Subject: Benchtop robot for our assembly cells

Hello,

We sell dispensing, soldering and screwdriving cells to electronics assemblers. They ask for a benchtop three-axis Cartesian robot that one operator can load by hand, and we want to build our own, 400 a year.

The tool must reach any point of the work over 300 x 300 mm and 100 mm of height, at 1,000 mm/s level and 500 mm/s vertically. Work and fixture weigh up to 15 kg, the tool up to 8 kg. It should return to a point within 0.01 mm. With the tool raised we need at least 180 mm between fixture face and tool mount. Our fixtures take four M5 on 128 x 100 mm and two 5 mm dowels 128 mm apart. Our tool brackets bolt to an upright face with M5 pairs 80 and 50 mm apart and an M4 pair 30 mm apart.

The bay on the bench is 650 mm wide, 850 mm high and 750 mm deep, plugs included. Benches may not be drilled, so the robot stands free. Two people carry it: 50 kg at most. The controls go inside. Supply is 230 V AC, and we need 16 inputs and 16 outputs at 24 V, serial, Ethernet and USB.

Glue and flux drip on everything, and operators catch their sleeves on loose cables. The emergency stop must be a category 1 stop to IEC 60204-1, and the tool must not drop when the power fails.

We aim at 4,800 euros a robot, parts and labour, with no more than 60,000 euros of tooling for the whole product. We are machine builders in metal. Two fitters put the robots together, and they have no time for scraping or shimming.

Please tell us what you would build.

Regards

---

**What free feet allow**

The robot may not be bolted down, so I start with what throws it over. I estimate the head at 7.1 kg; with the tool it is 15.1 kg, its centre some 0.47 m above the bench. The feet stand 218 mm either side of the middle. With the head 150 mm out, (36.9 x 0.218 + 15.1 x 0.068) x 9.81 = 89 N m holds a 44 kg robot down. At 8 m/s² the head tips it with 15.1 x 8 x 0.47 = 57 N m; at 12.5 m/s² it would lift a foot. I therefore limit the drives to 8 m/s². A stop from 1 m/s then takes 0.125 s.

The other load is the tool pressing on the work. The Z motor can push with 537 N at its peak. I set its drive so that the tool presses with no more than that, its own weight included, and the table must carry 537 + 150 = 687 N.

**Who moves what**

A portal that travels over fixed work would move columns, beam, head and tool, about 29 kg: 232 N at 8 m/s². A table with 15 kg of work is about 17 kg and needs 136 N. A single column with a cantilever arm leaves the front open, but 537 N at 385 mm from a 42 mm wide column bends it so far that the tool moves about 1 mm. So the bridge is fixed on two columns, the table runs front to back (X), the head runs along the beam (Y), and the tool drops from the head (Z).

**Drives**

Toothed belts alone would be cheap and fast, but too soft for 0.01 mm. I take ball screws, rolled rather than ground, because of the price. A lead of 20 mm gives 1,000 mm/s at 3,000 rpm. A 200 W servo of 0.64 N m gives 0.64 x 2π x 0.9 / 0.02 = 181 N, against the table's 136 N and the head's 121 N; the rest turns screw and rotor. X and Y share motor, belt, bearings, end blocks and motor plate, which also serves the price.

An X motor in line won't fit: behind the motor plate only 28 mm of base is left, and the motor is 80 mm long. It hangs under the screw and drives it 1:1 through a 9 mm belt with 36-tooth pulleys, 67.5 mm apart. In Y an in-line motor would run through the column, so it sits behind the beam's web in the same way. There the pulley's teeth end 11 mm from the column, enough to slip the belt off.

On both axes a matched pair of angular contact bearings holds the screw's driven end, and a 608 floats at the other. Urethane buffers round the screw start 3 mm beyond the travel. At an estimated 650 N/mm they take a full-speed hit of 11 J in about 6 mm.

For Z, a 100 W motor with a 10 mm lead also gives 181 N. Ram and tool weigh 95 N, and lifting them at 8 m/s² adds 78 N. Screw and rotor come on top of these 173 N; for them the motor has its short peak of 537 N. At rest, ram and tool put 95 x 0.01 x 0.9 / 2π = 0.136 N m on the spring brake, which holds 0.41. This motor stands in line above its screw, since the bay has the height.

**A table over a wide, thin deck**

The rails are miniature size 12, 62 mm apart, with blocks at 56 mm. If the tool presses at a rear corner of the field, 193 mm behind the blocks' middle and 150 mm to the side, the worst block sees 687/4 + 537 x 150/62/2 + 537 x 193/56/2 = about 1.75 kN of its 2.84 kN.

The base is one 6063 extrusion, 470 mm wide, with a trough for the axis. Its deck is 6 mm thick and spans 178 mm on each side of the trough. Even if its whole length shared the load, 687 N would sink the trough by 343 x 178³ / (12 x 70,000 x 9,450) = 0.24 mm. Two milled cross ribs, 12 mm thick, carry the trough instead, on posts that stand on the base's side flanges. The rib's bolts pass through 7 mm holes, so it is drawn up to the trough first and clamped to its posts last. It then bends nothing, as long as the extrusion is true within 1 mm.

Bellows against glue and flux would take length from the stroke. I put a fixed arched cover over the screw and let the table wrap round it and over two lips on the trough, with 1.3 mm of air at the sides. Nothing rubs.

**A portal without shims**

The columns are 42 x 130 x 517 mm, the beam 470 x 130 x 139 mm. The base's sides and the beam's ends are milled to the same length. Each of the four joints gets a 5 mm dowel and a diamond pin, so the fitters bolt the portal up square.

The Y rails are size 15, on the beam's web. A 537 N push at the tool face acts about 142 mm ahead of them. It loads each block with 537 x 142/74/2 = 0.52 kN of push or pull and 0.13 kN sideways, out of 4.61. The surplus is for stiffness, because any give there is magnified at the tool. Two 10 mm arms reach the head through slots of 11.75 mm above and below a front strip, which shields the screw.

**Seven dies**

At 400 a year, pressure die castings of this size would use up the 60,000 euros. A welded base would need straightening. I spend the money on seven extrusion dies (base, column, beam, strip, X cover, table, console) and a small mould for the ABS column caps. One die serves both columns, the bar being turned end for end. Sliders, blocks, ribs and head structure are milled from 6061. The head's covers are laser-cut and bent 1.5 mm steel. The head cover is too deep a U for the press brake, so its left rear wing is welded on.

**Cables, stop and service**

The Y and Z cables climb inside the right column. The Z cables go on through a chain inside the beam, with a 45 mm radius, 7.5 times the thickest cable. Drives, supply, safety relay and controller sit on a galvanised tray that closes the base from below. A hatch gives access to the drives' plugs.

On a stop, the relay blocks motion and drops the Z brake's supply at once. It removes torque 0.2 s later, after the 0.125 s of braking.

Assembly starts with ribs, feet and the X axis. The right column, the beam with its Y axis and the left column follow, then the Z unit, the harness and covers, the tray, and last the console and rear panel on service loops.

**Check**

- Travel 300 x 300 x 100 mm: met.
- Speeds: met by lead and motor speed; full-load duty to be tested.
- Payloads of 15 and 8 kg: met on thrust, guides and brake, with their centres near the table's middle and the tool mount.
- Repeat within 0.01 mm: to be tested. The encoder sits before the belt, and 0.05 mm of tooth play becomes 0.05 x 20/108 = 0.009 mm at the table. The rolled nuts aren't specified with preload, so their axial play comes on top. These are the weakest points. The controller must therefore end each move to a point from the same side, which should hide both. If it doesn't, the axes need preloaded nuts, and X and Y an encoder on the screw.
- Opening: met, 205 mm raised.
- Fixture and tool patterns: met.
- Bay: met without the guard, 554 wide, 770 high and 600 mm deep over the mains switch, with 150 mm left for plugs.
- Free standing: met at 8 m/s² only. At peak thrust the head would pass the 12.5 m/s² that lifts a foot, so I lock that setting in the drives with a password. It binds neither their dynamic braking when the power fails nor a hit on a Y buffer, which at 1 / (2 x 0.006) = 83 m/s² does lift a foot. How far must be tested before release; if the robot can topple, the feet must stand wider.
- Mass: estimated at 44 kg without the guard, to be weighed. A guard of more than 6 kg must come off for carrying.
- Controls inside, 230 V supply: met, all on the tray and the panels, behind a 230 V inlet. Whether the 80 mm fan keeps the base cool at full load is to be tested.
- Inputs, outputs and ports: met, on a 37-way socket, two serial sockets, and LAN and USB in the console.
- Drips: to be tested. The labyrinth sheds drops, but has no seal against fine spray.
- Cables: missed. The robot's own run inside, apart from the mains cord, but the tool's leads have no way through the chain and would hang outside. Chain and duct must be widened to take them to the head; whether the beam has the room must be worked out before its die is ordered.
- Category 1 stop and holding the tool: to be tested.
- Loading by hand: missed, as it isn't safe yet. The head moves at 1 m/s and the tool can press on a hand with 537 N, so the working space needs an interlocked guard that stops the robot through the safety relay when it is opened. As that happens at every loading, the relay takes only the torque off and the drives' mains stay on: charging the drives anew each time would wear them. The guard's room in the bay has to be worked out, and whether it needs a lock that holds until the robot stands. The model below has neither this guard nor the wider chain and duct, and the robot can't be released without them.
- Price and tooling: not costed, so neither the 4,800 nor the 60,000 euros is shown. Both need quotes before the dies are ordered. Rolled screws, shared drives and extrusions serve them. The 470 mm profile needs a large press, which narrows the choice of suppliers.
- No scraping or shims: met by the dowels. The ball nuts are aligned on assembly, with 0.5 mm of play in their seats.

design.py (build123d, millimetres) builds the pieces and their assembly, and ends with product, the parts list, where each made piece names the folder of its shop programs. Its other words: bodies: what moves as one, the first standing still; joins: how the copies of a body hold; joints: a tree, each at 0 in the pose drawn; couples: gears, screws, belts and cables; cables: drawn only; order: each copy with the way it comes from, and how far; show: about six seconds of the product at work; in_place: wound, tied or threaded where it sits; carries: the load of its use; yearly: how many are made in a year; spec: the ratings, loads, sizes and flows of such a product; drives: what moves each axis; tools: tool points with their payload; unit: two parts of one bought reducer or screw. Part 1 of 5:

FILE: design.py
"""Benchtop three-axis Cartesian robot, 300 x 300 x 100: AC servo motors, ball screws, controller in the base."""

import math
from functools import cache

from build123d import *

# Heights count from the base's underside, y from the columns' front. Each axis has a frame of its own:
# u across it, v along it toward the motor, w up from the seat of its rails.

# Fastening: cap screws are class 12.9; screws, set screws, lock nuts and bearing rings go in with medium thread locker,
# earth points, screws on toothed washers and the screws of the ABS column caps dry
PITCH = {2.5: 0.45, 3: 0.5, 4: 0.7, 5: 0.8, 6: 1, 8: 1.25}  # ISO metric coarse
CLEARANCE = {3: 3.4, 4: 4.5, 5: 5.5, 6: 6.6}
COUNTERBORE = {3: 6, 4: 7.5, 5: 9.5}
CAP_HEADS = {2.5: (4.5, 2), 3: (5.5, 2.5), 4: (7, 3), 5: (8.5, 4), 6: (10, 5)}  # ISO 4762: across, key
BUTTON_HEADS = {3: (5.7, 1.65, 2), 4: (7.6, 2.2, 2.5)}  # ISO 7380: across, high, key
NUTS = {3: (5.5, 2.4), 4: (7, 3.2), 5: (8, 4.7)}  # ISO 4032: across flats, high
NYLOC_TOPS = {3: (5.2, 4), 4: (6.6, 5), 5: (7.5, 6.2)}  # ISO 10511: collar, high
TOOTHED = {4: (4.3, 8, 0.5), 6: (6.4, 11, 0.7)}  # DIN 6797 A: bore, across, thick
TOOTHED_T, WASHER_T = TOOTHED[4][2], 1
DRILL_POINT = 140
ARM_SINK, BACKBONE_SINK, RAM_SINK, TOOL_SINK, STRIP_SINK, CHEEK_SINK, RIB_SINK = 6, 5.5, 6, 5.5, 4, 3.5, 4.5  # counterbores
LEAD_IN = 0.5
DOWEL_D, DOWEL_L, DOWEL_DEPTH, DOWEL_TIGHT = 4, 12, 7, 3.97  # ISO 2338: pressed into one piece, H7 in the other
FRAME_DOWEL_D, FRAME_DOWEL_L, FRAME_DOWEL_DEPTH, FRAME_DOWEL_TIGHT = 5, 16, 9, 4.97  # two at each joint of the portal
# The second pin of a pair is a diamond, which takes up the error in their distance
DIAMOND_W, DIAMOND_TIP, DIAMOND_PLAY = 0.8, 60, 0.02  # diameters across its relief, degrees, under size over its lands
SHEET_T, SHEET_R = 1.5, 1.5

# Axes
X_STROKE, Y_STROKE, Z_STROKE = 300, 300, 100
XY_LEAD, Z_LEAD = 20, 10
OVERTRAVEL = 3  # to the buffers and bumpers
Z_OVERTRAVEL_UP = 1.5  # a squeezed bumper still keeps the tool plate off the head
TABLE_Y = -302.5
HEAD_X = -142
TOOL_GAP = 105  # tool plate to table, fully down

# Base housing
FOOT_H, FOOT_D, FOOT_PAD_H, FOOT_NECK, FOOT_STUD, FOOT_X = 20.8, 35, 13, 24, 10, 218
FOOT_YS = (-377, 111.5)
TRAY_T, TRAY_W = 2, 384
BASE_Z = FOOT_H + TRAY_T
BASE_W, BASE_L, BASE_H, BASE_R, BASE_WALL = 470, 525.5, 128, 20, 6
BASE_REAR = 130
BASE_FRONT = BASE_REAR - BASE_L
TROUGH_W, TROUGH_WALL, TROUGH_DEPTH, SEAT_T = 92, 5, 25, 8
LIP_T, LIP_H = 3.5, 10
SEAT_Z = BASE_H - TROUGH_DEPTH
SHOULDER = 1.5  # rails and end blocks lie against it
SLOT_Z, SLOT_MOUTH, SLOT_LIP, SLOT_W, SLOT_DEPTH = 30.5, 6.4, 2, 13, 9
FLANGE_X, FLANGE_T = 178, 8
PORT_X, PORT_ZS, PORT_W = 197, (13, 116), 12  # screw bosses for the end covers
DECK_HOLE_X, DECK_HOLE_Y, DECK_HOLE_PITCH, DECK_HOLES = 113.5, -382.5, 100, 6
DECK_RIB_W, DECK_RIB_H = 14, 16
TRAY_SCREWS = [(x, -370 + 120 * k) for x in (-184.5, 184.5) for k in range(5)]

# Cross ribs that carry the trough, each on two posts
RIB_YS, RIB_T, RIB_END, RIB_LOW, RIB_SHOULDER, RIB_SLOPE = (-232, 2), 12, 221, 20, 55, (130, 155)
RIB_WINDOW, RIB_WINDOW_XS, RIB_WINDOW_Z, RIB_SCREW_U = 32, (36, 81, 126), 48, 12
POST, POST_BOLT_ZS, POST_BOLT_HOLE = 15, (28, 46), 7  # the holes' play takes up the extrusion's tolerance
POST_X = RIB_END - POST / 2

# Columns
COLUMN_W, COLUMN_D, COLUMN_H, COLUMN_R, COLUMN_HOLLOW = 42, 130, 517, 20, 5
COLUMN_WALL, COLUMN_BACK, COLUMN_RIB = 4, 8, 3
COLUMN_LINES = (58, 99.5)
BOLT_YS, BOLT_ACCESS = (21.5, 65, 108.5), 11.5
UPPER_BOLT_Z = 97.5
BASE_DOWELS = [(y, UPPER_BOLT_Z) for y in (10, COLUMN_D - 10)]
CAP_H, CAP_R, CAP_WALL, CAP_DRAFT = 20, 7, 2.4, 1
CAP_SCREWS, CAP_WELL = [(21, 32.5), (21, 97.5)], 7.8
COLUMN_PLATE_INSET = 3
NUT_BAR = (6, 106, 12)
CABLE_HOLE, CABLE_HOLE_Y, CABLE_HOLE_ZS = 30, 80, (67, 429, 499)  # base, under the Y motor, over it
CABLE_BUSH, BUSH_L = (26, 31.6), 8  # bore, flange

# Beam; t counts up from its middle
BEAM_Z, BEAM_H, BEAM_R, BEAM_MOUTH = 466.5, 139, 12, 107.5
BEAM_LIP, BEAM_ROOF, BEAM_FLOOR, BEAM_ROOF_Y = 3.5, 4.5, 5, 35.5
BEAM_BRIM, BEAM_BRIM_T = 44, 2  # leaves the cables a slot under 12 wide
WEB_Y, BOX_T, BOSS_R = 48, -45, 6.5
BEAM_BOLTS = [*((y, -62.5) for y in BOLT_YS), (59, 37)]
BEAM_DOWELS = [(52.5, t) for t in (-58, 45)]
STRIP_L, STRIP_W, STRIP_Y, STRIP_T, STRIP_LINE = BASE_W - 1, 84, 1.5, 2.5, 27.5
STRIP_SCREW_X, STRIP_SCREW_T, STRIP_PILLAR_L = 226, 34, 40
BEAM_COVER_T, BEAM_COVER_R, BEAM_COVER_Y, BEAM_COVER_LOW = 2, 2, 55.5, -58
BEAM_COVER_SLIT = (30, 2, 114)  # length, width, y
BRACKET, BRACKET_T, BRACKET_L, BRACKET_Z, BRACKET_HOLE, BRACKET_PITCH = 20, 4, 22, 508, 13, 10
BEAM_COVER_XS, BEAM_COVER_SCREW_T = (BRACKET_HOLE - BASE_W / 2, BASE_W / 2 - BRACKET_HOLE), -51.5
BEAM_COVER_SCREWS = [(x, BEAM_COVER_SCREW_T) for x in (0, *BEAM_COVER_XS)]

# Table and its labyrinth, in the X axis's frame
TABLE_W, TABLE_L, TABLE_TOP, TABLE_PAD, TABLE_RECESS = 138, 120, 57, 11, 0.5
TABLE_HOLES = (128, 100)
AIR = 1.3  # running gap in the labyrinth
COVER_W, COVER_TOP, COVER_ARCH, COVER_T, COVER_STEP_X, COVER_STEP = 118, 52.2, 268, 2, 40, 1
COVER_BELLY, COVER_SKIRT = 41.5, 34.5
COVER_PIN = (31.5, 46)
COVER_PIN_HOLE, COVER_PIN_SLOT = DOWEL_D + 0.2, DOWEL_D + 1.2  # the right pin's slot takes up the extrusion's tolerance
X_CAP_W, X_CAP_T, X_CAP_R, X_CAP_SCREW_X, X_CAP_SEAT = 120, 15, 3, 53, 14.5
COVER_L = BASE_L - 2 * X_CAP_T - 0.6
X_CAP_POCKET = (88, 12.5, 15)
SEAM_W, SEAM_DEPTH = 1.5, 0.5

# Guides: miniature profile rails 12 and 15
RAILS = {12: dict(w=12, h=8, waist=10, pitch=25, top=13, gap=3, wide=27, long=34.7, steel=21.7, holes=(20, 15), deep=3.5),
         15: dict(w=15, h=10, waist=12.6, pitch=40, top=16, gap=4, wide=32, long=42.1, steel=26.7, holes=(25, 20), deep=4)}
RAIL_SINK = 4.5
X_RAIL_U, X_RAIL_L, X_BLOCK_V = 31, 420, 28
Y_RAIL_U, Y_RAIL_L, Y_BLOCK_V = 37, 400, 22
Z_RAIL_U, Z_RAIL_L, Z_BLOCK_V = 31, 185, 20

# X and Y drives
SCREW_D, SCREW_W = 15, 19
NUT = dict(d=28, long=42, flange=48, flats=30, thick=10, holes=(33, 19), sink=4.2)
NUT_PLAY = 0.5  # each ball nut finds its screw's line in its seat: its screws are tightened with the slider on its rails, beside the fixed bearing
JOURNAL_D, FIXED_OD, FIXED_B = 10, 26, 8  # bearing 7000
PLATE_RING = dict(d=28, bore=19.5, long=8, nose=25.5, pins=23)  # screws through the motor plate and clamps the outer rings, whatever their width
RING_PITCH, RING_NOSE, RING_PIN_D, BEARING_SET = 1, 2, 1.5, 0.5
TAIL_D, TAIL_OD, TAIL_B, TAIL_SET = 8, 22, 7, 3.5  # bearing 608
LOCK_NUT_L, DRIVE_END_D, SHAFT_FLAT = 8, 8, 0.5
BLOCK_W, BLOCK_NOSE, BLOCK_BORE, TAIL_T, BLOCK_PLAY = 38, 10, TAIL_OD, 13, 0.4
BLOCK_SCREW_U, BLOCK_DOWEL_U, BLOCK_SCREW_V, TAIL_SCREW_V, PLATE_SCREW_PITCH = 13.5, 7, -4, -5, 27
BLOCK_DOWEL_HOLE = 4.02  # a slip fit in base and beam, as both dowels of an end block are round
# A buffer round each end of the screw, about 650 N/mm: a full load at full speed, 11 J, squeezes it 6 of the 8 that are free, with 3.8 kN
BUFFER_D, BUFFER_BORE, BUFFER_L, BUFFER_SPIGOT, BARB = 30, 18, 14, 3, 0.3
MOTOR_PLATE_T, BELT_TAKE_UP, BELT_SLACKEN, BELT_GUARD_W, WINDOW_W = 8, 1, 4, 46, 48
MOTOR_200 = dict(side=60, long=80, flange=7, pilot=50, holes=49.5, hole=5.5, shaft=14, reach=30,  # IEC servo flange 60
                 plugs=dict(power=(-35.5, -18, -45), encoder=(-35.5, -7, -68)))
MOTOR_PLUG = 11
SHAFT_KEYS, SCREW_KEY_L = {14: (5, 2), 8: (2, 0.8)}, 14  # DIN 6885, by the shaft: square, proud
BELT_PITCH, BELT_TEETH, BELT_W, PULLEY_TEETH = 3, 81, 9, 36  # HTD 3M
BELT_CENTRES = (BELT_TEETH - PULLEY_TEETH) * BELT_PITCH / 2
PULLEY_HUB, PULLEY_HUB_L, PULLEY_L, PULLEY_FLANGE, PULLEY_FLANGE_T = 25, 6.5, 19.2, 38, 1.2  # Y's teeth end 11 from the column: the belt slips off
BELT_BACK, BELT_LAND, BELT_TOOTH = 0.8, 0.38, [(0.35, 1.15), (0.65, 0.94), (0.88, 0.55), (1.1, 0)]
PULLEY_R, PULLEY_GROOVE = PULLEY_TEETH * BELT_PITCH / math.tau, (2, 1.28)
PLATE_V = 2 * FIXED_B + BEARING_SET
PULLEY_V = PLATE_V + MOTOR_PLATE_T + 1
SCREW_KEY_V = PULLEY_V + 0.5 + SCREW_KEY_L / 2
MOTOR_W = SCREW_W - BELT_CENTRES
X_SLIDER_W, X_LEDGE, X_KEEL_W, NUT_BOSS_W, NUT_BOSS_TOP, KEEL_LOW = 90, 26, 34, 41, 37, 3
X_SLIDER_L, X_SLIDER_BEHIND, X_BOSS_END, BOSS_LEAD_IN = 112, 6, 47, 1  # behind the table's middle
TABLE_SCREWS, TABLE_GAP, NUT_RELIEF, NUT_RELIEF_R = (82, 100), NUT_BOSS_W + 0.1, (50, 17), 6.5
Y_SLIDER_W, Y_SLIDER_L, Y_SLIDER_T, Y_BOSS_END = 107, 88, 12, 3.5
ARM_U, ARM_T, ARM_SEAT, ARM_PLAY, ARM_SCREW_V, ARM_BOLT_V, ARM_DOWEL_V, SLIDER_DOWEL_V = 48, 10, 27, 0.5, 38.5, 17, 28, 22
X_SLIDER_V = TABLE_Y + X_SLIDER_BEHIND
X_RAIL_V = X_SLIDER_V + X_STROKE / 2
X_SHOULDER_V = X_SLIDER_V + X_STROKE + X_BOSS_END + OVERTRAVEL + BUFFER_L + BLOCK_NOSE
X_TAIL_V = X_SLIDER_V - X_SLIDER_L / 2 - NUT["thick"] - OVERTRAVEL - BUFFER_L
Y_SHOULDER_V = Y_STROKE / 2 + Y_BOSS_END + OVERTRAVEL + BUFFER_L + BLOCK_NOSE
Y_TAIL_V = -Y_STROKE / 2 - Y_SLIDER_L / 2 - NUT["thick"] - OVERTRAVEL - BUFFER_L

# Home sensors and flags
SENSOR_AHEAD, SENSOR_HOLES, SENSOR_FOOT, SENSOR_W, SENSOR_LEAD_W = 20, 19, 2, 13.4, 11
FLAG_T, FLAG_L, FLAG_FOOT, FLAG_LOW, FLAG_HIGH, FLAG_HOLE_W = 1, 22, 14.4, 11.5, 26, 21
FLAG_HOLES = (-5.5, -11.5)
X_SENSOR_U, Y_SENSOR_U, Z_SENSOR_U = 38.5, 46, -36
LEAD_HOLE, LEAD_HOLE_OFF, X_LEAD_HOLE_OFF, Z_LEAD_HOLE_LOWER, LEAD_BUSH = 6.6, 17, 18, 6, (4, 9)  # bush: bore, flange

# Head
HEAD_W, HEAD_R, HEAD_FRONT, HEAD_LOW, HEAD_TOP = 102, 8, -98, 384, 747
HEAD_REARS, HEAD_STEPS, HEAD_NOTCH_R = (-21, 35.5, 53.5), (547, 678), 8
HEAD_WELD_Y = HEAD_REARS[0] + HEAD_NOTCH_R
HEAD_SCREW_Y, HEAD_SCREW_ZS = -26, (408, 547, 686)
TOOL_W, TOOL_D, TOOL_T, TOOL_R, TOOL_AHEAD = 100, 42, 10, 4, 21
TOOL_HOLES = ((5, 80), (5, 50), (4, 30))  # thread, pitch
TOOL_SCREW_U, TOOL_DOWEL_U = 30, 15
TOOL_Z = SEAT_Z + TABLE_TOP + TOOL_GAP + Z_STROKE
RAM_W, RAM_T, RAM_EDGE = 90, 20, 2
RAM_REVEAL = (82, 3, 3)  # across its front, over the tool plate: wide, high, deep

# Z drive
BACKBONE_W, BACKBONE_T, BACKBONE_LOW, BACKBONE_TOP = HEAD_W - 2 * SHEET_T - 0.6, 10, 386, 697
Z_SEAT_Y = HEAD_REARS[0] - BACKBONE_T
ARM_H = WEB_Y - HEAD_REARS[0] - ARM_SEAT
Z_SCREW_D, Z_SCREW_W, Z_SCREW_L = 12, 24, 166
Z_NUT = dict(d=24, long=32, flange=40, flats=30, thick=10, holes=(22.6, 22.6), sink=0)
Z_CARRIAGE_W, Z_CARRIAGE_L, Z_CARRIAGE_TOP, Z_BOSS_L, Z_KEEL_W, Z_KEEL_LOW = 90, 76, 42, 32, 31, 8
Z_STOP_T, Z_STOP_TOP, Z_STOP_NOTCH, Z_STOP_SCREW_U = 10, 41, 43, 36
BUMPER_D, LOW_BUMPER_D, BUMPER_H, BUMPER_STEM, BUMPER_STEM_L = 7, 14, 7, 4, 4
Z_STOP_BUMPER, Z_BLOCK_BUMPER_PITCH = (33, 21), 22  # a large one on each side of the lower stop, four small ones round the screw above
Z_CARRIAGE_V = BACKBONE_LOW + Z_STOP_T + BUMPER_H + OVERTRAVEL + Z_STROKE + Z_CARRIAGE_L / 2
Z_RAIL_V = Z_CARRIAGE_V - Z_STROKE / 2
Z_BLOCK_W, Z_BLOCK_NOSE, Z_BLOCK_NECK, Z_BLOCK_L, Z_BLOCK_HEAD, Z_BLOCK_TOP, Z_BLOCK_R = 31, 8, 50, 65, 41, 39, 8.5
Z_BLOCK_SCREWS = [(u, v) for u in (-10.5, 10.5) for v in (19, 54)]
Z_BLOCK_DOWELS = [(-10.5, 2), (10.5, 36)]
Z_SHOULDER_V = Z_CARRIAGE_V - Z_CARRIAGE_L / 2 + Z_BOSS_L + Z_OVERTRAVEL_UP + BUMPER_H + Z_BLOCK_NOSE
Z_RING = dict(d=24, bore=17, long=7, nose=21.5, pins=20)
Z_BLOCK_BORE, Z_BLOCK_ROOM, Z_WINDOW = 17.5, 25, (18, 26)
Z_LOCK_NUT_L, Z_END_D, COUPLING_D, COUPLING_L, COUPLING_V, COUPLING_GRIP = 6, 6, 19, 26, 24, 10
CLAMP_X, CLAMP_SEAT, CLAMP_L = 6.2, 3, 8
MOTOR_100 = dict(side=40, long=119, flange=5, pilot=30, holes=32.5, hole=4.5, shaft=8, reach=25,  # IEC servo flange 40
                 plugs=dict(power=(6, -25.5, -84), encoder=(0, -25.5, -107), brake=(-6, -25.5, -84)))
RAM_L = Z_CARRIAGE_V + Z_CARRIAGE_L / 2 - TOOL_Z - TOOL_T
RAM_POCKET, RAM_POCKET_V = (40, 84, 12), 150  # never comes out of the head
BACK_PILLAR_U, BACK_PILLAR_ZS = 33, (569.5, 660)
BACK_PILLAR_L = HEAD_REARS[1] - SHEET_T - HEAD_REARS[0]

# Cable duct and chain
DUCT_W, DUCT_PLAY, DUCT_PILLAR_L, DUCT_LOW = 84, 0.5, 16, 539
DUCT_NECK, DUCT_LANES = (-10, 5.5), (4, 30)  # across it: its tail, its cables
PAD_T, PAD_ZS, PAD_SQUEEZE = 8, (551, 666), 0.6
CHAIN_W, CHAIN_H, CHAIN_R, CHAIN_LINK, CHAIN_Y = 37, 15, 45, 20, 91  # the radius is 7.5 diameters of the thickest cable
CHAIN_END, CHAIN_END_L, CHAIN_STRAIGHT, CHAIN_ROOM, CHAIN_CHEEK = -4, 18, 195, (30, 10), 1.5
CHAIN_SEAT, CHAIN_SINK, CHAIN_TONGUE, TIE = 4.5, 2, (8, 3), (3.6, 1.2)  # in the end brackets; tongue: long, thick; tie: wide, thick
CHAIN_Z = BEAM_Z + BOX_T + CHAIN_H / 2 + 2 * CHAIN_R  # the lower run lies on the beam's box
CHAIN_LOOP_X = CHAIN_END + (HEAD_X - CHAIN_STRAIGHT) / 2
CHAIN_SCREWS = (-5, -13)  # from either end of the chain

# Console; y counts from the base's front
CONSOLE_W, CONSOLE_NOSE, CONSOLE_CHIN, CONSOLE_LEAN = 408, -66.5, -48.5, 28
CONSOLE_BAND = (20.5, 35)
CONSOLE_WALL, CONSOLE_FLOOR, SOCKET_WALL = 3, 5, 12.5
CONSOLE_PORTS = [(-14.5, 111), (-58.5, 31), (-14.5, 4.5)]
CHEEK_T, CHEEK_TOP, CHEEK_EDGE, CORNER_T, CORNER_EDGE = 9, 125, 1.5, 10.5, 2
LUG_W, LUG_T, LUG_SPAN = 14, 5, (6, 122)
# On the sloping face: x, and s up the slope
PANEL_SPAN = (1, 97.5)
OVERLAY, OVERLAY_AT, OVERLAY_T = (212, 89), (86, 48), 0.5
STOP_AT, START_AT, DISPENSE_AT, BUTTON_HOLE = (10, 48), (155, 68), (155, 23.5), 22.3
STOP_D, STOP_RISE, STOP_RING, STOP_RING_T, STOP_BARREL, STOP_DEEP = 29, 18, 38, 1.5, 16, 42
BUTTON_D, BUTTON_RIM, BUTTON_RIM_H, BUTTON_CAP, BUTTON_DEEP = 22, 28, 3.5, 21, 32
BEZEL, BEZEL_AT, BEZEL_T, BEZEL_R = (82, 72), (77, 48.5), 1, 4
STUD_SS = (21.5, 79.5)
PILLAR_STUDS, MIDDLE_STUDS = [(x, s) for x in (41.5, 104) for s in STUD_SS], [(BEZEL_AT[0], s) for s in STUD_SS]
BEZEL_STUDS = PILLAR_STUDS + MIDDLE_STUDS
DISPLAY, DISPLAY_AT = 30, (61, 50)
LAMPS, KEYS, KEY_D = [(88, 60.5), (88, 40.5)], [(104, 60.5), (104, 40.5)], 11
PANEL_WINDOW, PANEL_WINDOW_AT = (69, 36), (78.5, 50.5)
PCB_T, PCB_HOLE, PCB_PILLAR_L = 1.6, 3.2, 12
CONTROLS_H = SHEET_T + PCB_PILLAR_L + BEZEL_T + 0.5  # display, lamps and keys over their board
DISPLAY_BOARD, DISPLAY_BOARD_AT = (78, 68), (75, 50.5)
# Sockets in the console's band: x, width, lower edge, height, depth
USB, LAN, PENDANT = (-127.5, 14.5, 19.5, 7, 15.3), (-110.5, 16, 18.6, 13.5, 21.3), (-74, 32, 20.5, 8.5, 20)
PORT_BOARD, PORT_BOARD_AT, PORT_BOARD_HOLES = (104, 44), (-97, -37), [(-46, -5), (46, -5)]
USB_LEGS, LAN_PEGS, LAN_TABS = (13.14, 10.3, 2.3), (11.43, 10.9, 3.25), (15.5, 13.95, 1.6)  # USB A and RJ45, the usual patterns: apart, behind the face, hole
PORT_BOARD_Z = CONSOLE_FLOOR + PCB_PILLAR_L

# Rear panel: x, z
REAR_T = 2
FAN_AT, FAN, FAN_T, FAN_HOLES, FAN_BORE, FAN_HUB, GUARD_T = (-110, 62), 80, 25, 71.5, 76.4, 35, 1.6
INLET_AT, INLET_CUT, INLET_HOLES, INLET_T, INLET_DEEP = (110, 62), (47.5, 27.5), 40, 3, 24  # IEC 60320 C14
IO_AT, COM_ATS, GUARD_AT = (205, 64), [(183, 47), (183, 81)], (161, 64)
# D-sub sockets to IEC 60807-3, behind the panel, by their ways: between the holes, shell, cut-out that takes the plug's shell
D_SUBS, D_SHELL_W, D_CUT_W, D_SHELL_H, D_SUB_DEEP = {9: (25, 16.3, 20.5), 15: (33.3, 24.7, 28.8), 37: (63.5, 55.4, 59.1)}, 7.9, 11.4, 6, 14
REAR_SOCKETS = [("IO socket", 37, IO_AT), *(("Serial socket", 9, at) for at in COM_ATS), ("Guard socket", 15, GUARD_AT)]

# On the tray
DRIVE_XS, DRIVE_Y, DRIVE, DRIVE_HOLES = (-52, -102, -152), -80, (45, 140, 90), (30, 120)
DRIVE_PLUG_ZS, DRIVE_PLUG_L = dict(mains=14, power=36.5, encoder=55, command=75), 10
SUPPLY_AT, SUPPLY, SUPPLY_HOLES = (118, -105), (97, 129, 30), (77, 105)
CONTACTOR_AT, CONTACTOR, CONTACTOR_HOLES = (3, -105), (45, 58, 57), 68
RELAY_AT, RELAY, RELAY_HOLES = (-70, -325), (22.5, 100, 115), 110
FILTER_AT, FILTER, FILTER_HOLES = (146, 50), (45, 50, 28), 62
RESISTOR_AT, RESISTOR, RESISTOR_HOLES = (-105, 45), (26, 70, 16), 82
SUPPLY_SCREW_IN, EAR_T, TAB_L, TAB_X, TERMINAL_Z = 2, 2, 8, 8, 14
CONTROLLER, CONTROLLER_AT, CONTROLLER_Z = (200, 130), (70, -322), 10
CONTROLLER_HOLES = [*((x, y) for x in (-95, 95) for y in (-60, 60)), (3, -60), (19, 38)]
CONTROLLER_PLUGS = {"z sensor": (48, 59), "brake": (64, 59), "y sensor": (80, 59), "guard": (58, 48), "com 1": (85, 48), "com 2": (85, 40), "io": (93, -18),
                    "fan": (-78, 42), "relay": (-94, 10), "x sensor": (-94, -28),
                    "ports": (-70, -60), "stop": (-36, -60), "display": (-16, -60), "dispense": (15, -60), "start": (28, -60)}
EDGE_PLUGS = {"contactor": -80, "z drive": -54, "y drive": -23, "x drive": 8, "supply": 32}  # they lie flat on the rear edge, and their leads pass under the rib
DISPLAY_PLUG, PORT_PLUG, PLUG_H = (0, 26), (0, 16), 7
VENT, VENTS, VENT_PITCH, VENT_AT = (5, 40), (7, 3), (12, 46), (-130, -320)
HATCH, HATCH_AT, HATCH_LAP, HATCH_SCREW_PITCH = (210, 70), (-60, -197), 13, (134, 84)  # under the drives' plugs

# Earth points
TRAY_EARTHS = {"mains": (98.5, 110), "frame": (140, 115), "front": (-38, -375)}
REAR_EARTH_AT, BASE_EARTH_AT, CONSOLE_EARTH_AT, BEAM_EARTH_AT, HEAD_EARTH_V = (60, 100), (211, 42), (25, -32), (60, 15), 640
RING_TERMINAL_L, RING_TERMINAL_T = 15, 0.8

# Cable ways
BEND = 3  # diameters
LEADS = dict(power=6, encoder=5, brake=3.5, sensor=3, earth=3)
AISLE_YS, RAMP_YS, RAMP_XS, LOW_LANE_Z, DUCT_BEND = (-180, -189, -198), (-20, -120), (10, 100), 45.5, 18
COMMAND_YS, SENSOR_TURN_Y = (-205, -211, -217), -222
CONSOLE_LOOP_Y, REAR_LOOP_Y, SIGNAL_LOOP, FAN_LOOP = -305, 30, (70, -40, -110), (-90, 85, 40)  # service loops; the last two: x, from y, to y
CHAIN_LANES = dict(earth=(8, 81.5), brake=(11.5, 85.5), sensor=(15, 89.5), encoder=(19.5, 95), power=(25.5, 102))  # across the duct, y in the chain
COLUMN_LAYERS = ((254, 68.5), (262, 61.5))  # x in the column, z in the base
COLUMN_LANES = {"y sensor": (69.5, 0, 221), "z brake": (73.5, 0, 216), "z sensor": (77.5, 0, 211), "z encoder": (82.5, 0, 205), "z power": (88.5, 0, 198),
                "earth": (71, 1, 211), "y power": (77, 1, 190), "y encoder": (84, 1, 176)}  # y, layer, x along the base's wall
GREY, ORANGE, BLUE, EARTH = "grey plastic", "orange plastic", "blue plastic", "green and yellow plastic"

UP, DOWN, FRONT, REAR, LEFT, RIGHT = (0, 0, 1), (0, 0, -1), (0, -1, 0), (0, 1, 0), (-1, 0, 0), (1, 0, 0)
STANDING, HANGING = (Align.CENTER, Align.CENTER, Align.MIN), (Align.CENTER, Align.CENTER, Align.MAX)
ARC = "arc"


def facing(way, *points):
    """Places whose z looks out of the work, along way."""
    return [Location(Plane(point, x_dir=UP if way in (LEFT, RIGHT) else RIGHT, z_dir=way)) for point in points]


def grid(across, along):
    return [(a * across / 2, b * along / 2) for a in (-1, 1) for b in (-1, 1)]


def mirrored(half):
    return half + [(-c[0], *c[1:]) for c in half[::-1] if c[0]]


def profile(corners):
    """A face through corners (x, y) or (x, y, radius); (x, y, ARC) is the middle of an arc between its neighbours."""
    with BuildSketch() as face:
        with BuildLine():
            for a, b, c in zip(corners, corners[1:] + corners[:1], corners[2:] + corners[:2]):
                if ARC in b:
                    ThreePointArc(a[:2], b[:2], c[:2])
                elif ARC not in a:
                    Line(a[:2], b[:2])
        make_face()
        for x, y, radius in (c for c in corners if len(c) == 3 and ARC not in c):
            fillet(face.vertices().sort_by_distance((x, y, 0))[0], radius)
    return face.sketch


def bent(path, thick, radius):
    """The edge of a sheet bent square at each inner point of path; its thickness lies to the left."""
    ways = [(Vector(*b) - Vector(*a)).normalized() for a, b in zip(path, path[1:])]
    near, far = [], []
    for point, a, b in zip(path, [None, *ways], [*ways, None]):
        other = Vector(*point) + sum((Vector(-w.Y, w.X) for w in (a, b) if w is not None), Vector()) * thick
        radii = () if a is None or b is None else (radius + thick, radius) if a.cross(b).Z > 0 else (radius, radius + thick)
        near.append((*point, *radii[:1]))
        far.append((other.X, other.Y, *radii[1:]))
    return profile(near + far[::-1])


@cache
def drilled(d, depth, core, further):
    with BuildPart() as hole:
        Cylinder(d / 2, depth, align=HANGING)
        Cylinder(core / 2, depth + further, align=HANGING)
        with Locations((0, 0, -depth - further)):
            Cone(0, core / 2, core / 2 / math.tan(math.radians(DRILL_POINT / 2)), align=HANGING)
    return hole.part


def tapped(d, depth):
    """Blind threads, drilled two pitches deeper."""
    add(drilled(d, depth, d - PITCH[d], 2 * PITCH[d]), mode=Mode.SUBTRACT)


def reamed(d, depth):
    """Blind reamed holes, drilled 1 deeper."""
    add(drilled(d, depth, round(d) - 0.2, 1), mode=Mode.SUBTRACT)
    bored(d, LEAD_IN, LEAD_IN)


def bored(d, depth, lead_in=0):
    Cylinder(d / 2, depth, align=HANGING, mode=Mode.SUBTRACT)
    if lead_in:
        Cone(d / 2, d / 2 + lead_in, lead_in, align=HANGING, mode=Mode.SUBTRACT)


def sunk(d, sink, depth):
    """Clearance holes for cap screws, counterbored."""
    bored(CLEARANCE[d], depth)
    bored(COUNTERBORE[d], sink)


def block(xs, ys, zs, mode=Mode.ADD):
    with Locations((min(xs), min(ys), min(zs))):
        Box(*(abs(b - a) for a, b in (xs, ys, zs)), align=Align.MIN, mode=mode)


def about(size, middle=0):
    return middle - size / 2, middle + size / 2


def arch(u, drop=0):
    """Height of the X cover's arch."""
    return COVER_TOP - drop - COVER_ARCH + math.sqrt(COVER_ARCH**2 - u**2)


def ring(d, bore, low, high, mode=Mode.ADD):
    with BuildPart() as tube:
        with BuildSketch(Plane.XY.offset(low)):
            Circle(d / 2)
            if bore:
                Circle(bore / 2, mode=Mode.SUBTRACT)
        extrude(amount=high - low)
    add(tube.part, mode=mode)


def rail_holes(size, length):
    pitch = RAILS[size]["pitch"]
    count = int((length - 10) // pitch) + 1
    return [(k - (count - 1) / 2) * pitch for k in range(count)]


def rail_screws(size, length, u, v):
    return [(side * u, v + at) for side in (-1, 1) for at in rail_holes(size, length)]


def block_screws(size, u, v):
    return [(a + c, b + d) for a, b in grid(2 * u, 2 * v) for c, d in grid(*RAILS[size]["holes"])]


def end_block_holes(u, shoulder, tail):
    return [(side * u, v) for v in (shoulder + BLOCK_SCREW_V, tail + TAIL_SCREW_V) for side in (-1, 1)]


def nut_screws(nut, v, w):
    return facing(FRONT, *((a, v, w + b) for a, b in grid(*nut["holes"])))


def flag_screws(u, v, out=0):
    side = 1 if u > 0 else -1
    return facing(FRONT if side > 0 else REAR, *((u + side * at, v - side * out, FLAG_HOLE_W) for at in FLAG_HOLES))


def sensor_screws(u, v):
    return [(u, at) for at in about(SENSOR_HOLES, v)]


def lead_hole(u, v):
    """Inboard of its sensor; that of X further, to leave a wall at the rail's shoulder, and that of Z lower, to miss the motor block's flare."""
    return u - math.copysign(X_LEAD_HOLE_OFF if u == X_SENSOR_U else LEAD_HOLE_OFF, u), v - Z_LEAD_HOLE_LOWER * (u == Z_SENSOR_U)


SLOPE = Pos(0, CONSOLE_NOSE, CONSOLE_BAND[1]) * Rot(90 - CONSOLE_LEAN, 0, 0)
WEB = Location(Plane((0, WEB_Y, 0), x_dir=DOWN, z_dir=FRONT))  # the Y axis's frame in the beam
ALONG = Rot(-90, 0, 0)  # lays z along an axis
X_SENSOR_V = X_SLIDER_V - X_SLIDER_L / 2 - SENSOR_AHEAD
Y_SENSOR_V = -Y_STROKE / 2 - Y_SLIDER_L / 2 - SENSOR_AHEAD
Z_SENSOR_V = Z_CARRIAGE_V + Z_CARRIAGE_L / 2 + SENSOR_AHEAD
X_CAP_SCREWS = [(x, y) for x in (-X_CAP_SCREW_X, X_CAP_SCREW_X) for y in (BASE_FRONT + X_CAP_T / 2, BASE_REAR - X_CAP_T / 2)]
COLUMN_BOLTS = [*((y, SLOT_Z) for y in BOLT_YS), *((y, UPPER_BOLT_Z) for y in BOLT_YS[::2]), *((y, BEAM_Z + t) for y, t in BEAM_BOLTS)]
COLUMN_DOWELS = [*BASE_DOWELS, *((y, BEAM_Z + t) for y, t in BEAM_DOWELS)]
BRACKET_SCREWS = [(COLUMN_D - BEAM_COVER_T - BRACKET_HOLE, z) for z in about(BRACKET_PITCH, BRACKET_Z)]
END_SCREWS = [(x, z) for x in (-PORT_X, PORT_X) for z in PORT_ZS]
RIB_SCREWS = [(u, y) for y in RIB_YS for u in (-RIB_SCREW_U, RIB_SCREW_U)]
POSTS = [(x, y - way[1] * (RIB_T + POST) / 2) for y, way in zip(RIB_YS, (FRONT, REAR)) for x in (-POST_X, POST_X)]
POST_BOLTS = [(x, z) for x in (-POST_X, POST_X) for z in POST_BOLT_ZS]


# ---------------------------------------------------------------- base, columns and beam

def base_section():
    side, inside, under, trough = BASE_W / 2, BASE_W / 2 - BASE_WALL, BASE_H - BASE_WALL, TROUGH_W / 2
    mouth, room, lip, floor = about(SLOT_MOUTH, SLOT_Z), about(SLOT_W, SLOT_Z), side - SLOT_LIP, side - SLOT_DEPTH
    boss, rib, pad = about(PORT_W, PORT_X), about(DECK_RIB_W, DECK_HOLE_X), about(15, UPPER_BOLT_Z)
    low_boss, high_boss = PORT_ZS[0] + PORT_W / 2, PORT_ZS[1] - PORT_W / 2
    return profile(mirrored([
        (trough, SEAT_Z + SHOULDER, 0.5), (trough, BASE_H + LIP_H, 1.5), (trough + LIP_T, BASE_H + LIP_H, 1.5), (trough + LIP_T, BASE_H),
        (side, BASE_H, BASE_R), (side, mouth[1], 0.5), (lip, mouth[1]), (lip, room[1]), (floor, room[1]),
        (floor, room[0]), (lip, room[0]), (lip, mouth[0]), (side, mouth[0], 0.5), (side, 0, 1), (FLANGE_X, 0, 1), (FLANGE_X, FLANGE_T, 1),
        (boss[0], FLANGE_T, 2), (boss[0], low_boss, 5), (boss[1], low_boss, 5), (boss[1], FLANGE_T, 2), (inside, FLANGE_T, 2),
        (inside, room[0] - 4, 2), (floor - 4, room[0] - 4, 2), (floor - 4, room[1] + 4, 2), (inside, room[1] + 4, 2),
        (inside, pad[0], 2), (inside - BASE_WALL, pad[0], 2), (inside - BASE_WALL, pad[1], 2), (inside, pad[1], 2), (inside, under, BASE_R - BASE_WALL),
        (boss[1], under, 2), (boss[1], high_boss, 5), (boss[0], high_boss, 5), (boss[0], under, 2),
        (rib[1], under, 2), (rib[1], BASE_H - DECK_RIB_H, 2), (rib[0], BASE_H - DECK_RIB_H, 2), (rib[0], under, 2),
        (trough + TROUGH_WALL, under), (trough + TROUGH_WALL, SEAT_Z - SEAT_T, 6)]))


def side_stock(stock):
    """What the die leaves on the base's flat sides, to be faced off square and to the beam's length."""
    mouth = about(SLOT_MOUTH + 1, SLOT_Z)
    with BuildSketch() as bands:
        for low, high in ((1, mouth[0]), (mouth[1], BASE_H - BASE_R)):
            with Locations([(x, low) for x in about(BASE_W)]):
                Rectangle(2 * stock, high - low, align=(Align.CENTER, Align.MIN))
    return bands.sketch


def seat_lanes(size, u, out):
    """The milled lanes of an axis: one for its end blocks, and one for each rail from its shoulder outward."""
    inner = u - RAILS[size]["w"] / 2
    return about(BLOCK_W + BLOCK_PLAY), (inner, out), (-out, -inner)


def belt_window(shoulder):
    return profile([(-WINDOW_W / 2, shoulder + PLATE_V, 6), (WINDOW_W / 2, shoulder + PLATE_V, 6), (WINDOW_W / 2, shoulder + 70), (-WINDOW_W / 2, shoulder + 70)]).moved(Pos(0, -2.5))


@cache
def make_base_housing():
    floor = SEAT_T + SHOULDER
    with BuildPart() as base:
        with BuildSketch(Plane.XZ.offset(-BASE_REAR)):
            add(base_section())
        extrude(amount=BASE_L)
        for lane in seat_lanes(12, X_RAIL_U, TROUGH_W / 2 - 0.5):
            block(lane, (BASE_FRONT, BASE_REAR), (SEAT_Z, SEAT_Z + SHOULDER), Mode.SUBTRACT)
        for ends in ((BASE_FRONT, BASE_FRONT + X_CAP_T), (BASE_REAR - X_CAP_T, BASE_REAR)):  # the lips stop at the caps
            block(about(X_CAP_W), ends, (BASE_H, BASE_H + LIP_H), Mode.SUBTRACT)
        with BuildSketch(Plane.XY.offset(SEAT_Z + SHOULDER)):
            add(belt_window(X_SHOULDER_V))
        extrude(amount=-floor, mode=Mode.SUBTRACT)
        with Locations((0, 0, SEAT_Z + SHOULDER)):
            with Locations(rail_screws(12, X_RAIL_L, X_RAIL_U, X_RAIL_V) + sensor_screws(X_SENSOR_U, X_SENSOR_V)):
                bored(3, floor)
            with Locations(end_block_holes(BLOCK_SCREW_U, X_SHOULDER_V, X_TAIL_V)):
                bored(CLEARANCE[5], floor)
            with Locations([(u, X_SLIDER_V + v) for u, v in grid(*TABLE_SCREWS)]):  # the table's screws pass here
                bored(COUNTERBORE[4], floor)
            with Locations(lead_hole(X_SENSOR_U, X_SENSOR_V)):
                bored(LEAD_HOLE, floor)
        with Locations((0, 0, SEAT_Z)):
            with Locations(end_block_holes(BLOCK_DOWEL_U, X_SHOULDER_V, X_TAIL_V)):
                bored(BLOCK_DOWEL_HOLE, SEAT_T, LEAD_IN)
            with Locations(RIB_SCREWS):
                sunk(4, RIB_SINK, SEAT_T)
        with Locations([(x, DECK_HOLE_Y + k * DECK_HOLE_PITCH, BASE_H) for x in (-DECK_HOLE_X, DECK_HOLE_X) for k in range(DECK_HOLES)]):
            tapped(5, 10)
            bored(5, 1, 1)
        with Locations([(x, y, BASE_H) for x, y in X_CAP_SCREWS]):
            bored(3, BASE_WALL)
        with Locations(facing(DOWN, *((x, y, 0) for x, y in TRAY_SCREWS))):
            bored(4, FLANGE_T)
        with Locations(facing(DOWN, *((x, y, 0) for x in (-FOOT_X, FOOT_X) for y in FOOT_YS))):
            bored(8, FLANGE_T)
        with Locations(facing(DOWN, (*BASE_EARTH_AT, 0))):
            bored(CLEARANCE[4], FLANGE_T)
        with Locations(facing(DOWN, *((x, y, 0) for x, y in POSTS))):
            bored(CLEARANCE[5], FLANGE_T)
        for way in (LEFT, RIGHT):
            with Locations(facing(way, *((way[0] * BASE_W / 2, y, UPPER_BOLT_Z) for y in BOLT_YS[::2]))):
                bored(6, 2 * BASE_WALL)
            with Locations(facing(way, *((way[0] * BASE_W / 2, y, z) for y, z in BASE_DOWELS))):
                reamed(FRAME_DOWEL_TIGHT, FRAME_DOWEL_DEPTH)
        with Locations(facing(RIGHT, (BASE_W / 2, CABLE_HOLE_Y, CABLE_HOLE_ZS[0]))):
            bored(CABLE_HOLE, BASE_WALL)
        for way, y in ((FRONT, BASE_FRONT), (REAR, BASE_REAR)):
            with Locations(facing(way, *((x, y, z) for x, z in END_SCREWS))):
                tapped(4, 12)
    return base.part


@cache
def make_cross_rib():
    top = SEAT_Z - SEAT_T
    with BuildPart() as rib:
        with BuildSketch(Plane.XZ):
            add(profile(mirrored([(RIB_END, RIB_LOW, 2), (RIB_END, RIB_SHOULDER, 2), (RIB_SLOPE[1], RIB_SHOULDER, 10), (RIB_SLOPE[0], top, 10)])))
            with Locations([(side * x, RIB_WINDOW_Z) for side in (-1, 1) for x in RIB_WINDOW_XS]):  # for the fan's air and the X motor's cables
                Circle(RIB_WINDOW / 2, mode=Mode.SUBTRACT)
            with Locations(POST_BOLTS):
                Circle(POST_BOLT_HOLE / 2, mode=Mode.SUBTRACT)
        extrude(amount=RIB_T / 2, both=True)
        with Locations([(u, 0, top) for u in (-RIB_SCREW_U, RIB_SCREW_U)]):
            tapped(4, 10)
    return rib.part


@cache
def make_rib_post():
    with BuildPart() as post:
        block(about(POST), about(POST), (FLANGE_T, RIB_SHOULDER))
        with Locations(facing(REAR, *((0, POST / 2, z) for z in POST_BOLT_ZS))):
            bored(5, POST)
        with Locations(facing(DOWN, (0, 0, FLANGE_T))):
            tapped(5, 10)
    return post.part


def column_outline(inset=0, back=0):
    """Flat toward the robot; outside, two round corners with a shallow hollow between them."""
    x, reach, radius = COLUMN_W - COLUMN_R, COLUMN_D / 2 - COLUMN_R, COLUMN_R - inset
    turn = 2 * math.atan(COLUMN_HOLLOW / reach)
    on = lambda angle: (x + radius * math.cos(angle), COLUMN_R + radius * math.sin(angle))
    half = [(back, inset), (x, inset), (*on(-math.pi / 4), ARC), on(turn)]
    return profile([*half, (COLUMN_W - COLUMN_HOLLOW - inset, COLUMN_D / 2, ARC), *((c[0], COLUMN_D - c[1], *c[2:]) for c in half[::-1])])


def column_section():
    with BuildSketch() as section:
        add(column_outline())
        add(column_outline(COLUMN_WALL, COLUMN_BACK), mode=Mode.SUBTRACT)
        with Locations(CAP_SCREWS):
            Rectangle(2 * (COLUMN_W - CAP_SCREWS[0][0] - COLUMN_WALL + 1), COLUMN_RIB)
            Circle(4.5)
        with Locations([(0, y) for y in COLUMN_LINES]):
            Circle(SEAM_DEPTH, mode=Mode.SUBTRACT)
    return section.sketch


@cache
def column():
    with BuildPart() as post:
        extrude(column_section(), COLUMN_H, dir=UP)
        with Locations(facing(RIGHT, *((COLUMN_W, y, z) for y, z in COLUMN_BOLTS))):
            bored(BOLT_ACCESS, COLUMN_W / 2)
            bored(CLEARANCE[6], COLUMN_W)
        with Locations(facing(LEFT, *((0, y, z) for y, z in BRACKET_SCREWS))):
            bored(4, COLUMN_BACK)
        with Locations(facing(LEFT, *((0, y, z) for y, z in COLUMN_DOWELS))):
            bored(FRAME_DOWEL_D, COLUMN_BACK, LEAD_IN)
        for way, z in ((UP, COLUMN_H), (DOWN, 0)):
            with Locations(facing(way, *((x, y, z) for x, y in CAP_SCREWS))):
                tapped(4, 12)
    return post.part


@cache
def make_right_column():
    with BuildPart() as post:
        add(column())
        with Locations(facing(LEFT, *((0, CABLE_HOLE_Y, z) for z in CABLE_HOLE_ZS))):
            bored(CABLE_HOLE, COLUMN_BACK)
    return post.part


@cache
def make_left_column():
    with BuildPart() as post:
        mirror(column(), Plane.YZ)
    return post.part


def cap_body(inset):
    with BuildPart() as body:
        extrude(column_outline(inset, inset), CAP_H - inset, dir=UP, taper=CAP_DRAFT)
        rim = body.faces().sort_by(Axis.Z)[-1].edges().sort_by(Axis.X)
        fillet(rim[1:], CAP_R - inset)
        if inset:
            fillet(body.faces().sort_by(Axis.X)[0].edges().sort_by(Axis.Z)[1:], inset / 4)
    return body.part


@cache
def make_column_cap():
    lean = CAP_H * math.tan(math.radians(CAP_DRAFT))
    with BuildPart() as cap:
        add(cap_body(0))
        add(cap_body(CAP_WALL), mode=Mode.SUBTRACT)
        with Locations(CAP_SCREWS):
            Cone(CAP_WELL / 2 + 1.8, CAP_WELL / 2 + 1.8 + lean, CAP_H - 1, align=STANDING)
            with Locations((0, 0, CAP_WALL)):
                Cone(CAP_WELL / 2, CAP_WELL / 2 + lean, CAP_H, align=STANDING, mode=Mode.SUBTRACT)
                bored(CLEARANCE[4], CAP_WALL)
        for z, radius in ((CAP_WALL, 0.4), (CAP_H - CAP_WALL, 0.8)):  # the wells' floors, the bosses' roots
            fillet([e for e in cap.edges().filter_by_position(Axis.Z, *about(0.2, z)) if e.is_closed and e.bounding_box().size.X > CLEARANCE[4] + 1], radius)
    return cap.part


@cache
def make_column_plate():  # shuts the column's lower end
    with BuildPart() as plate:
        with BuildSketch():
            add(column_outline(COLUMN_PLATE_INSET, COLUMN_PLATE_INSET))
            with Locations(CAP_SCREWS):
                Circle(CLEARANCE[4] / 2, mode=Mode.SUBTRACT)
        extrude(amount=SHEET_T)
    return plate.part


@cache
def make_nut_bar():
    with BuildPart() as bar:
        Box(*NUT_BAR)
        with Locations(facing(RIGHT, *((NUT_BAR[0] / 2, y - COLUMN_D / 2, 0) for y in BOLT_YS))):
            bored(6, NUT_BAR[0])
    return bar.part

def beam_section():
    top, mouth, face, back = BEAM_H / 2, BEAM_MOUTH / 2, WEB_Y - SHOULDER, WEB_Y + SEAT_T
    floor, roof, rear = BEAM_FLOOR - top, top - BEAM_ROOF, COLUMN_D - BEAM_COVER_T
    (y0, t0), (y1, _), (y2, _), (y3, t3) = BEAM_BOLTS
    boss, knee = t0 + BOSS_R, y3 + BOSS_R
    with BuildSketch() as section:
        add(profile([
            (0, -mouth, 0.5), (0, -top, BEAM_R), (COLUMN_D, -top, 10), (COLUMN_D, BEAM_COVER_LOW), (rear, BEAM_COVER_LOW), (rear, BOX_T, 1), (back, BOX_T, 2),
            (back, t3 - BOSS_R, 1.5), (knee, t3 - BOSS_R, 4), (knee, top + BEAM_ROOF_Y - knee, 4), (BEAM_ROOF_Y + BEAM_BRIM_T, top - BEAM_BRIM_T, 0.5),
            (BEAM_BRIM, top - BEAM_BRIM_T, 0.8), (BEAM_BRIM, top, 0.8), (0, top, BEAM_R), (0, mouth, 0.5),
            (BEAM_LIP, mouth, 0.5), (BEAM_LIP, roof, 8), (BEAM_ROOF_Y, roof, 3), (face, roof + BEAM_ROOF_Y - face, 2), (face, floor, 2),
            (y0 + BOSS_R, floor, 1.5), (y0 + BOSS_R, boss, 4), (y0 - BOSS_R, boss, 4), (y0 - BOSS_R, floor, 1), (BEAM_LIP, floor, 7), (BEAM_LIP, -mouth, 0.5)]))
        add(profile([  # the closed box behind the web
            (back, BOX_T - BEAM_FLOOR, 2), (rear - 12, BOX_T - BEAM_FLOOR, 2), (rear - 12, boss, 2), (y2 - BOSS_R, boss, 4), (y2 - BOSS_R, floor, 2),
            (y1 + BOSS_R, floor, 2), (y1 + BOSS_R, boss, 4), (back, boss, 2)]), mode=Mode.SUBTRACT)
    return section.sketch


@cache
def make_beam():
    web = SEAT_T + SHOULDER
    with BuildPart() as beam:
        with BuildSketch(Plane.YZ):
            add(beam_section())
        extrude(amount=BASE_W / 2, both=True)
        with BuildSketch(Plane(WEB).offset(SHOULDER)):
            add(belt_window(Y_SHOULDER_V))
        extrude(amount=-web, mode=Mode.SUBTRACT)
        with Locations(WEB):
            for lane in seat_lanes(15, Y_RAIL_U, BEAM_MOUTH / 2 - 1):
                block(lane, about(BASE_W), (0, SHOULDER), Mode.SUBTRACT)
            with Locations(end_block_holes(BLOCK_SCREW_U, Y_SHOULDER_V, Y_TAIL_V)):
                bored(CLEARANCE[5], SEAT_T)
            with Locations(end_block_holes(BLOCK_DOWEL_U, Y_SHOULDER_V, Y_TAIL_V)):
                bored(BLOCK_DOWEL_HOLE, SEAT_T, LEAD_IN)
            with Locations((-BEAM_EARTH_AT[1], BEAM_EARTH_AT[0], SHOULDER)):
                bored(4, web)
            with Locations((*lead_hole(Y_SENSOR_U, Y_SENSOR_V), SHOULDER)):
                bored(LEAD_HOLE, web)
            with Locations([at for at in rail_screws(15, Y_RAIL_L, Y_RAIL_U, 0) + grid(2 * STRIP_SCREW_T, 2 * STRIP_SCREW_X) if at[0] > 0]):
                bored(3, SEAT_T)
            with Locations([at for at in rail_screws(15, Y_RAIL_L, Y_RAIL_U, 0) if at[0] < 0]):
                tapped(3, 8)
            with Locations([(-STRIP_SCREW_T, x) for x in (-STRIP_SCREW_X, STRIP_SCREW_X)]):
                tapped(3, 6)
            with Locations(sensor_screws(Y_SENSOR_U, Y_SENSOR_V)):
                tapped(3, 7)
        with Locations([(CHAIN_END + at, CHAIN_Y, BOX_T) for at in CHAIN_SCREWS]):
            bored(3, BEAM_FLOOR)
        with Locations(facing(REAR, *((x, COLUMN_D - BEAM_COVER_T, t) for x, t in BEAM_COVER_SCREWS))):
            tapped(4, 8)
        for way in (LEFT, RIGHT):
            with Locations(facing(way, *((way[0] * BASE_W / 2, y, t) for y, t in BEAM_BOLTS))):
                tapped(6, 15)
            with Locations(facing(way, *((way[0] * BASE_W / 2, y, t) for y, t in BEAM_DOWELS))):
                reamed(FRAME_DOWEL_TIGHT, FRAME_DOWEL_DEPTH)
    return beam.part


def strip_section():
    pad, deep = about(10, STRIP_SCREW_T), WEB_Y - STRIP_PILLAR_L - STRIP_Y
    half = [(STRIP_LINE - SEAM_DEPTH, 0), (STRIP_LINE, SEAM_DEPTH), (STRIP_LINE + SEAM_DEPTH, 0), (STRIP_W / 2, 0, 0.5), (STRIP_W / 2, STRIP_T + 1, 0.5),
            (pad[1], STRIP_T + 1, 1), (pad[1], deep, 1), (pad[0], deep, 1), (pad[0] - 3, STRIP_T, 2)]
    return profile([(c[1], c[0], *c[2:]) for c in mirrored(half)])


@cache
def make_beam_strip():
    with BuildPart() as strip:
        with BuildSketch(Plane.YZ):
            add(strip_section())
        extrude(amount=STRIP_L / 2, both=True)
        with Locations(facing(FRONT, *((x, 0, t) for x, t in grid(2 * STRIP_SCREW_X, 2 * STRIP_SCREW_T)))):
            sunk(3, STRIP_SINK, WEB_Y - STRIP_PILLAR_L)
    return strip.part


@cache
def make_beam_cover():
    with BuildPart() as cover:
        with BuildSketch(Plane.YZ):
            add(bent([(COLUMN_D, BEAM_COVER_LOW + 0.5), (COLUMN_D, BEAM_H / 2), (BEAM_COVER_Y, BEAM_H / 2)], BEAM_COVER_T, BEAM_COVER_R))
        extrude(amount=BASE_W / 2 - 0.5, both=True)
        with Locations([(x, BEAM_COVER_SLIT[2], BEAM_H / 2) for x in about(BASE_W)]):
            Box(2 * BEAM_COVER_SLIT[0], BEAM_COVER_SLIT[1], BEAM_COVER_T, align=HANGING, mode=Mode.SUBTRACT)
        with Locations(beam_cover_screws()):
            bored(CLEARANCE[4], BEAM_COVER_T)
    return cover.part


def beam_cover_screws():
    return facing(REAR, *((x, COLUMN_D, t) for x, t in BEAM_COVER_SCREWS + [(x, BRACKET_Z - BEAM_Z) for x in BEAM_COVER_XS]))


@cache
def make_cover_bracket():
    with BuildPart() as bracket:
        block((0, BRACKET), (0, BRACKET_T), about(BRACKET_L))
        block((0, BRACKET_T), (0, BRACKET), about(BRACKET_L))
        with Locations(facing(FRONT, (BRACKET_HOLE, 0, 0))):
            bored(4, BRACKET_T)
        with Locations(facing(LEFT, *((0, BRACKET_HOLE, z) for z in about(BRACKET_PITCH)))):
            bored(CLEARANCE[4], BRACKET_T)
    return bracket.part


# ---------------------------------------------------------------- table and X cover

def table_section(stock=0):
    """stock: what the die leaves on the faces that are milled: the work pads, the feet, and the gap that takes the slider's boss."""
    side, pad, low = TABLE_W / 2, TABLE_W / 2 - TABLE_PAD, TROUGH_DEPTH + 1.5
    lip, crest = (TROUGH_W / 2 - AIR, TROUGH_W / 2 + LIP_T + AIR), TROUGH_DEPTH + LIP_H + 1.5
    skirt, dip, hump = (COVER_W / 2 - COVER_T - AIR, COVER_W / 2 + AIR), COVER_SKIRT - 2, crest + 5.5
    gap = TABLE_GAP / 2 - stock
    return profile(mirrored([
        (pad, TABLE_TOP - TABLE_RECESS), (pad, TABLE_TOP + stock), (side, TABLE_TOP + stock), (side, low, 7), (lip[1], low, 5), (lip[1], crest, 2.5), (lip[0], crest, 2.5),
        (lip[0], X_LEDGE - stock), (gap, X_LEDGE - stock), (gap, NUT_BOSS_TOP), (COVER_STEP_X - 1, NUT_BOSS_TOP, 3), (COVER_STEP_X + 3, hump, 5),
        (skirt[0], hump, 6), (skirt[0], dip, 1.5), (skirt[1], dip, 1.5), (skirt[1], arch(skirt[1], -AIR), 3), (0, arch(0, -AIR), ARC)]))


def nut_relief():  # in the table's feet, round the ball nut's flange
    with BuildSketch() as relief:
        with Locations((0, -TABLE_L / 2)):
            RectangleRounded(NUT_RELIEF[0], 2 * NUT_RELIEF[1], NUT_RELIEF_R)
    return relief.sketch


@cache
def make_table():
    with BuildPart() as table:
        with BuildSketch(Plane.XZ):
            add(table_section())
        extrude(amount=TABLE_L / 2, both=True)
        extrude(nut_relief(), NUT_BOSS_TOP + 0.5, UP, mode=Mode.SUBTRACT)
        with Locations([(u, v, TABLE_TOP) for u, v in grid(*TABLE_HOLES)]):
            tapped(5, 15)
        with Locations([(u, 0, TABLE_TOP) for u in about(TABLE_HOLES[0])]):
            reamed(5, 12)
        with Locations(facing(DOWN, *((u, X_SLIDER_BEHIND + v, X_LEDGE) for u, v in grid(*TABLE_SCREWS)))):
            tapped(4, 8.2)
    return table.part


def x_cover_section():
    side, step, under = COVER_W / 2, COVER_STEP_X, COVER_STEP + COVER_T
    wing, core = (side + step) / 2, COVER_PIN[0] - 6.5
    with BuildSketch() as section:
        add(profile(mirrored([
            (0, arch(0), ARC), (step, arch(step)), (step, arch(step, COVER_STEP)), (wing, arch(wing, COVER_STEP), ARC), (side, arch(side, COVER_STEP), 2.5),
            (side, COVER_SKIRT, 0.6), (side - COVER_T, COVER_SKIRT, 0.6), (side - COVER_T, arch(side - COVER_T, under), 0.8), (wing, arch(wing, under), ARC),
            (step - 1, arch(step - 1, under), 0.8), (step - 1, COVER_BELLY, 2)])))
        add(profile(mirrored([(0, arch(0, COVER_T), ARC), (core, arch(core, COVER_T), 1.5), (core, COVER_BELLY + COVER_T, 1.5)])), mode=Mode.SUBTRACT)
        with Locations((-COVER_PIN[0], COVER_PIN[1])):
            Circle(COVER_PIN_HOLE / 2, mode=Mode.SUBTRACT)
        with Locations(COVER_PIN):
            SlotOverall(COVER_PIN_SLOT, COVER_PIN_HOLE, mode=Mode.SUBTRACT)
    return section.sketch


@cache
def make_x_cover():
    with BuildPart() as cover:
        with BuildSketch(Plane.XZ):
            add(x_cover_section())
        extrude(amount=COVER_L / 2, both=True)
    return cover.part


def x_cap_outline():
    return profile(mirrored([(0, arch(0, TROUGH_DEPTH), ARC), (X_CAP_W / 2, arch(X_CAP_W / 2, TROUGH_DEPTH), 4), (X_CAP_W / 2, 0)]))


@cache
def make_x_cap():
    wide, deep, high = X_CAP_POCKET
    with BuildPart() as cap:
        with BuildSketch(Plane.XZ):
            add(x_cap_outline())
        extrude(amount=-X_CAP_T)
        fillet(cap.faces().sort_by(Axis.Y)[0].edges().sort_by(Axis.Z)[1:], X_CAP_R)
        with BuildSketch(Plane.XZ.offset(-X_CAP_T)):  # room for the tail block or the pulley
            RectangleRounded(wide, 2 * high, 5)
        extrude(amount=deep, mode=Mode.SUBTRACT)
        for u in (-COVER_STEP_X, COVER_STEP_X):  # the cover's steps run on over the cap as grooves
            block(about(SEAM_W, u), (0, SEAM_DEPTH), (0, COVER_TOP), Mode.SUBTRACT)
            block(about(SEAM_W, u), (0, X_CAP_T), (arch(u, TROUGH_DEPTH + SEAM_DEPTH), COVER_TOP), Mode.SUBTRACT)
        top = COVER_TOP - TROUGH_DEPTH
        with Locations([(u, X_CAP_T / 2, top) for u in (-X_CAP_SCREW_X, X_CAP_SCREW_X)]):
            sunk(3, top - X_CAP_SEAT, top)
        with Locations(facing(REAR, *((side * COVER_PIN[0], X_CAP_T, COVER_PIN[1] - TROUGH_DEPTH) for side in (-1, 1)))):
            reamed(DOWEL_TIGHT, DOWEL_DEPTH)
    return cap.part


# ---------------------------------------------------------------- console, rear panel and tray

def on_slope(s, out=0):
    at = (SLOPE * Pos(0, s, out)).position
    return at.Y, at.Z
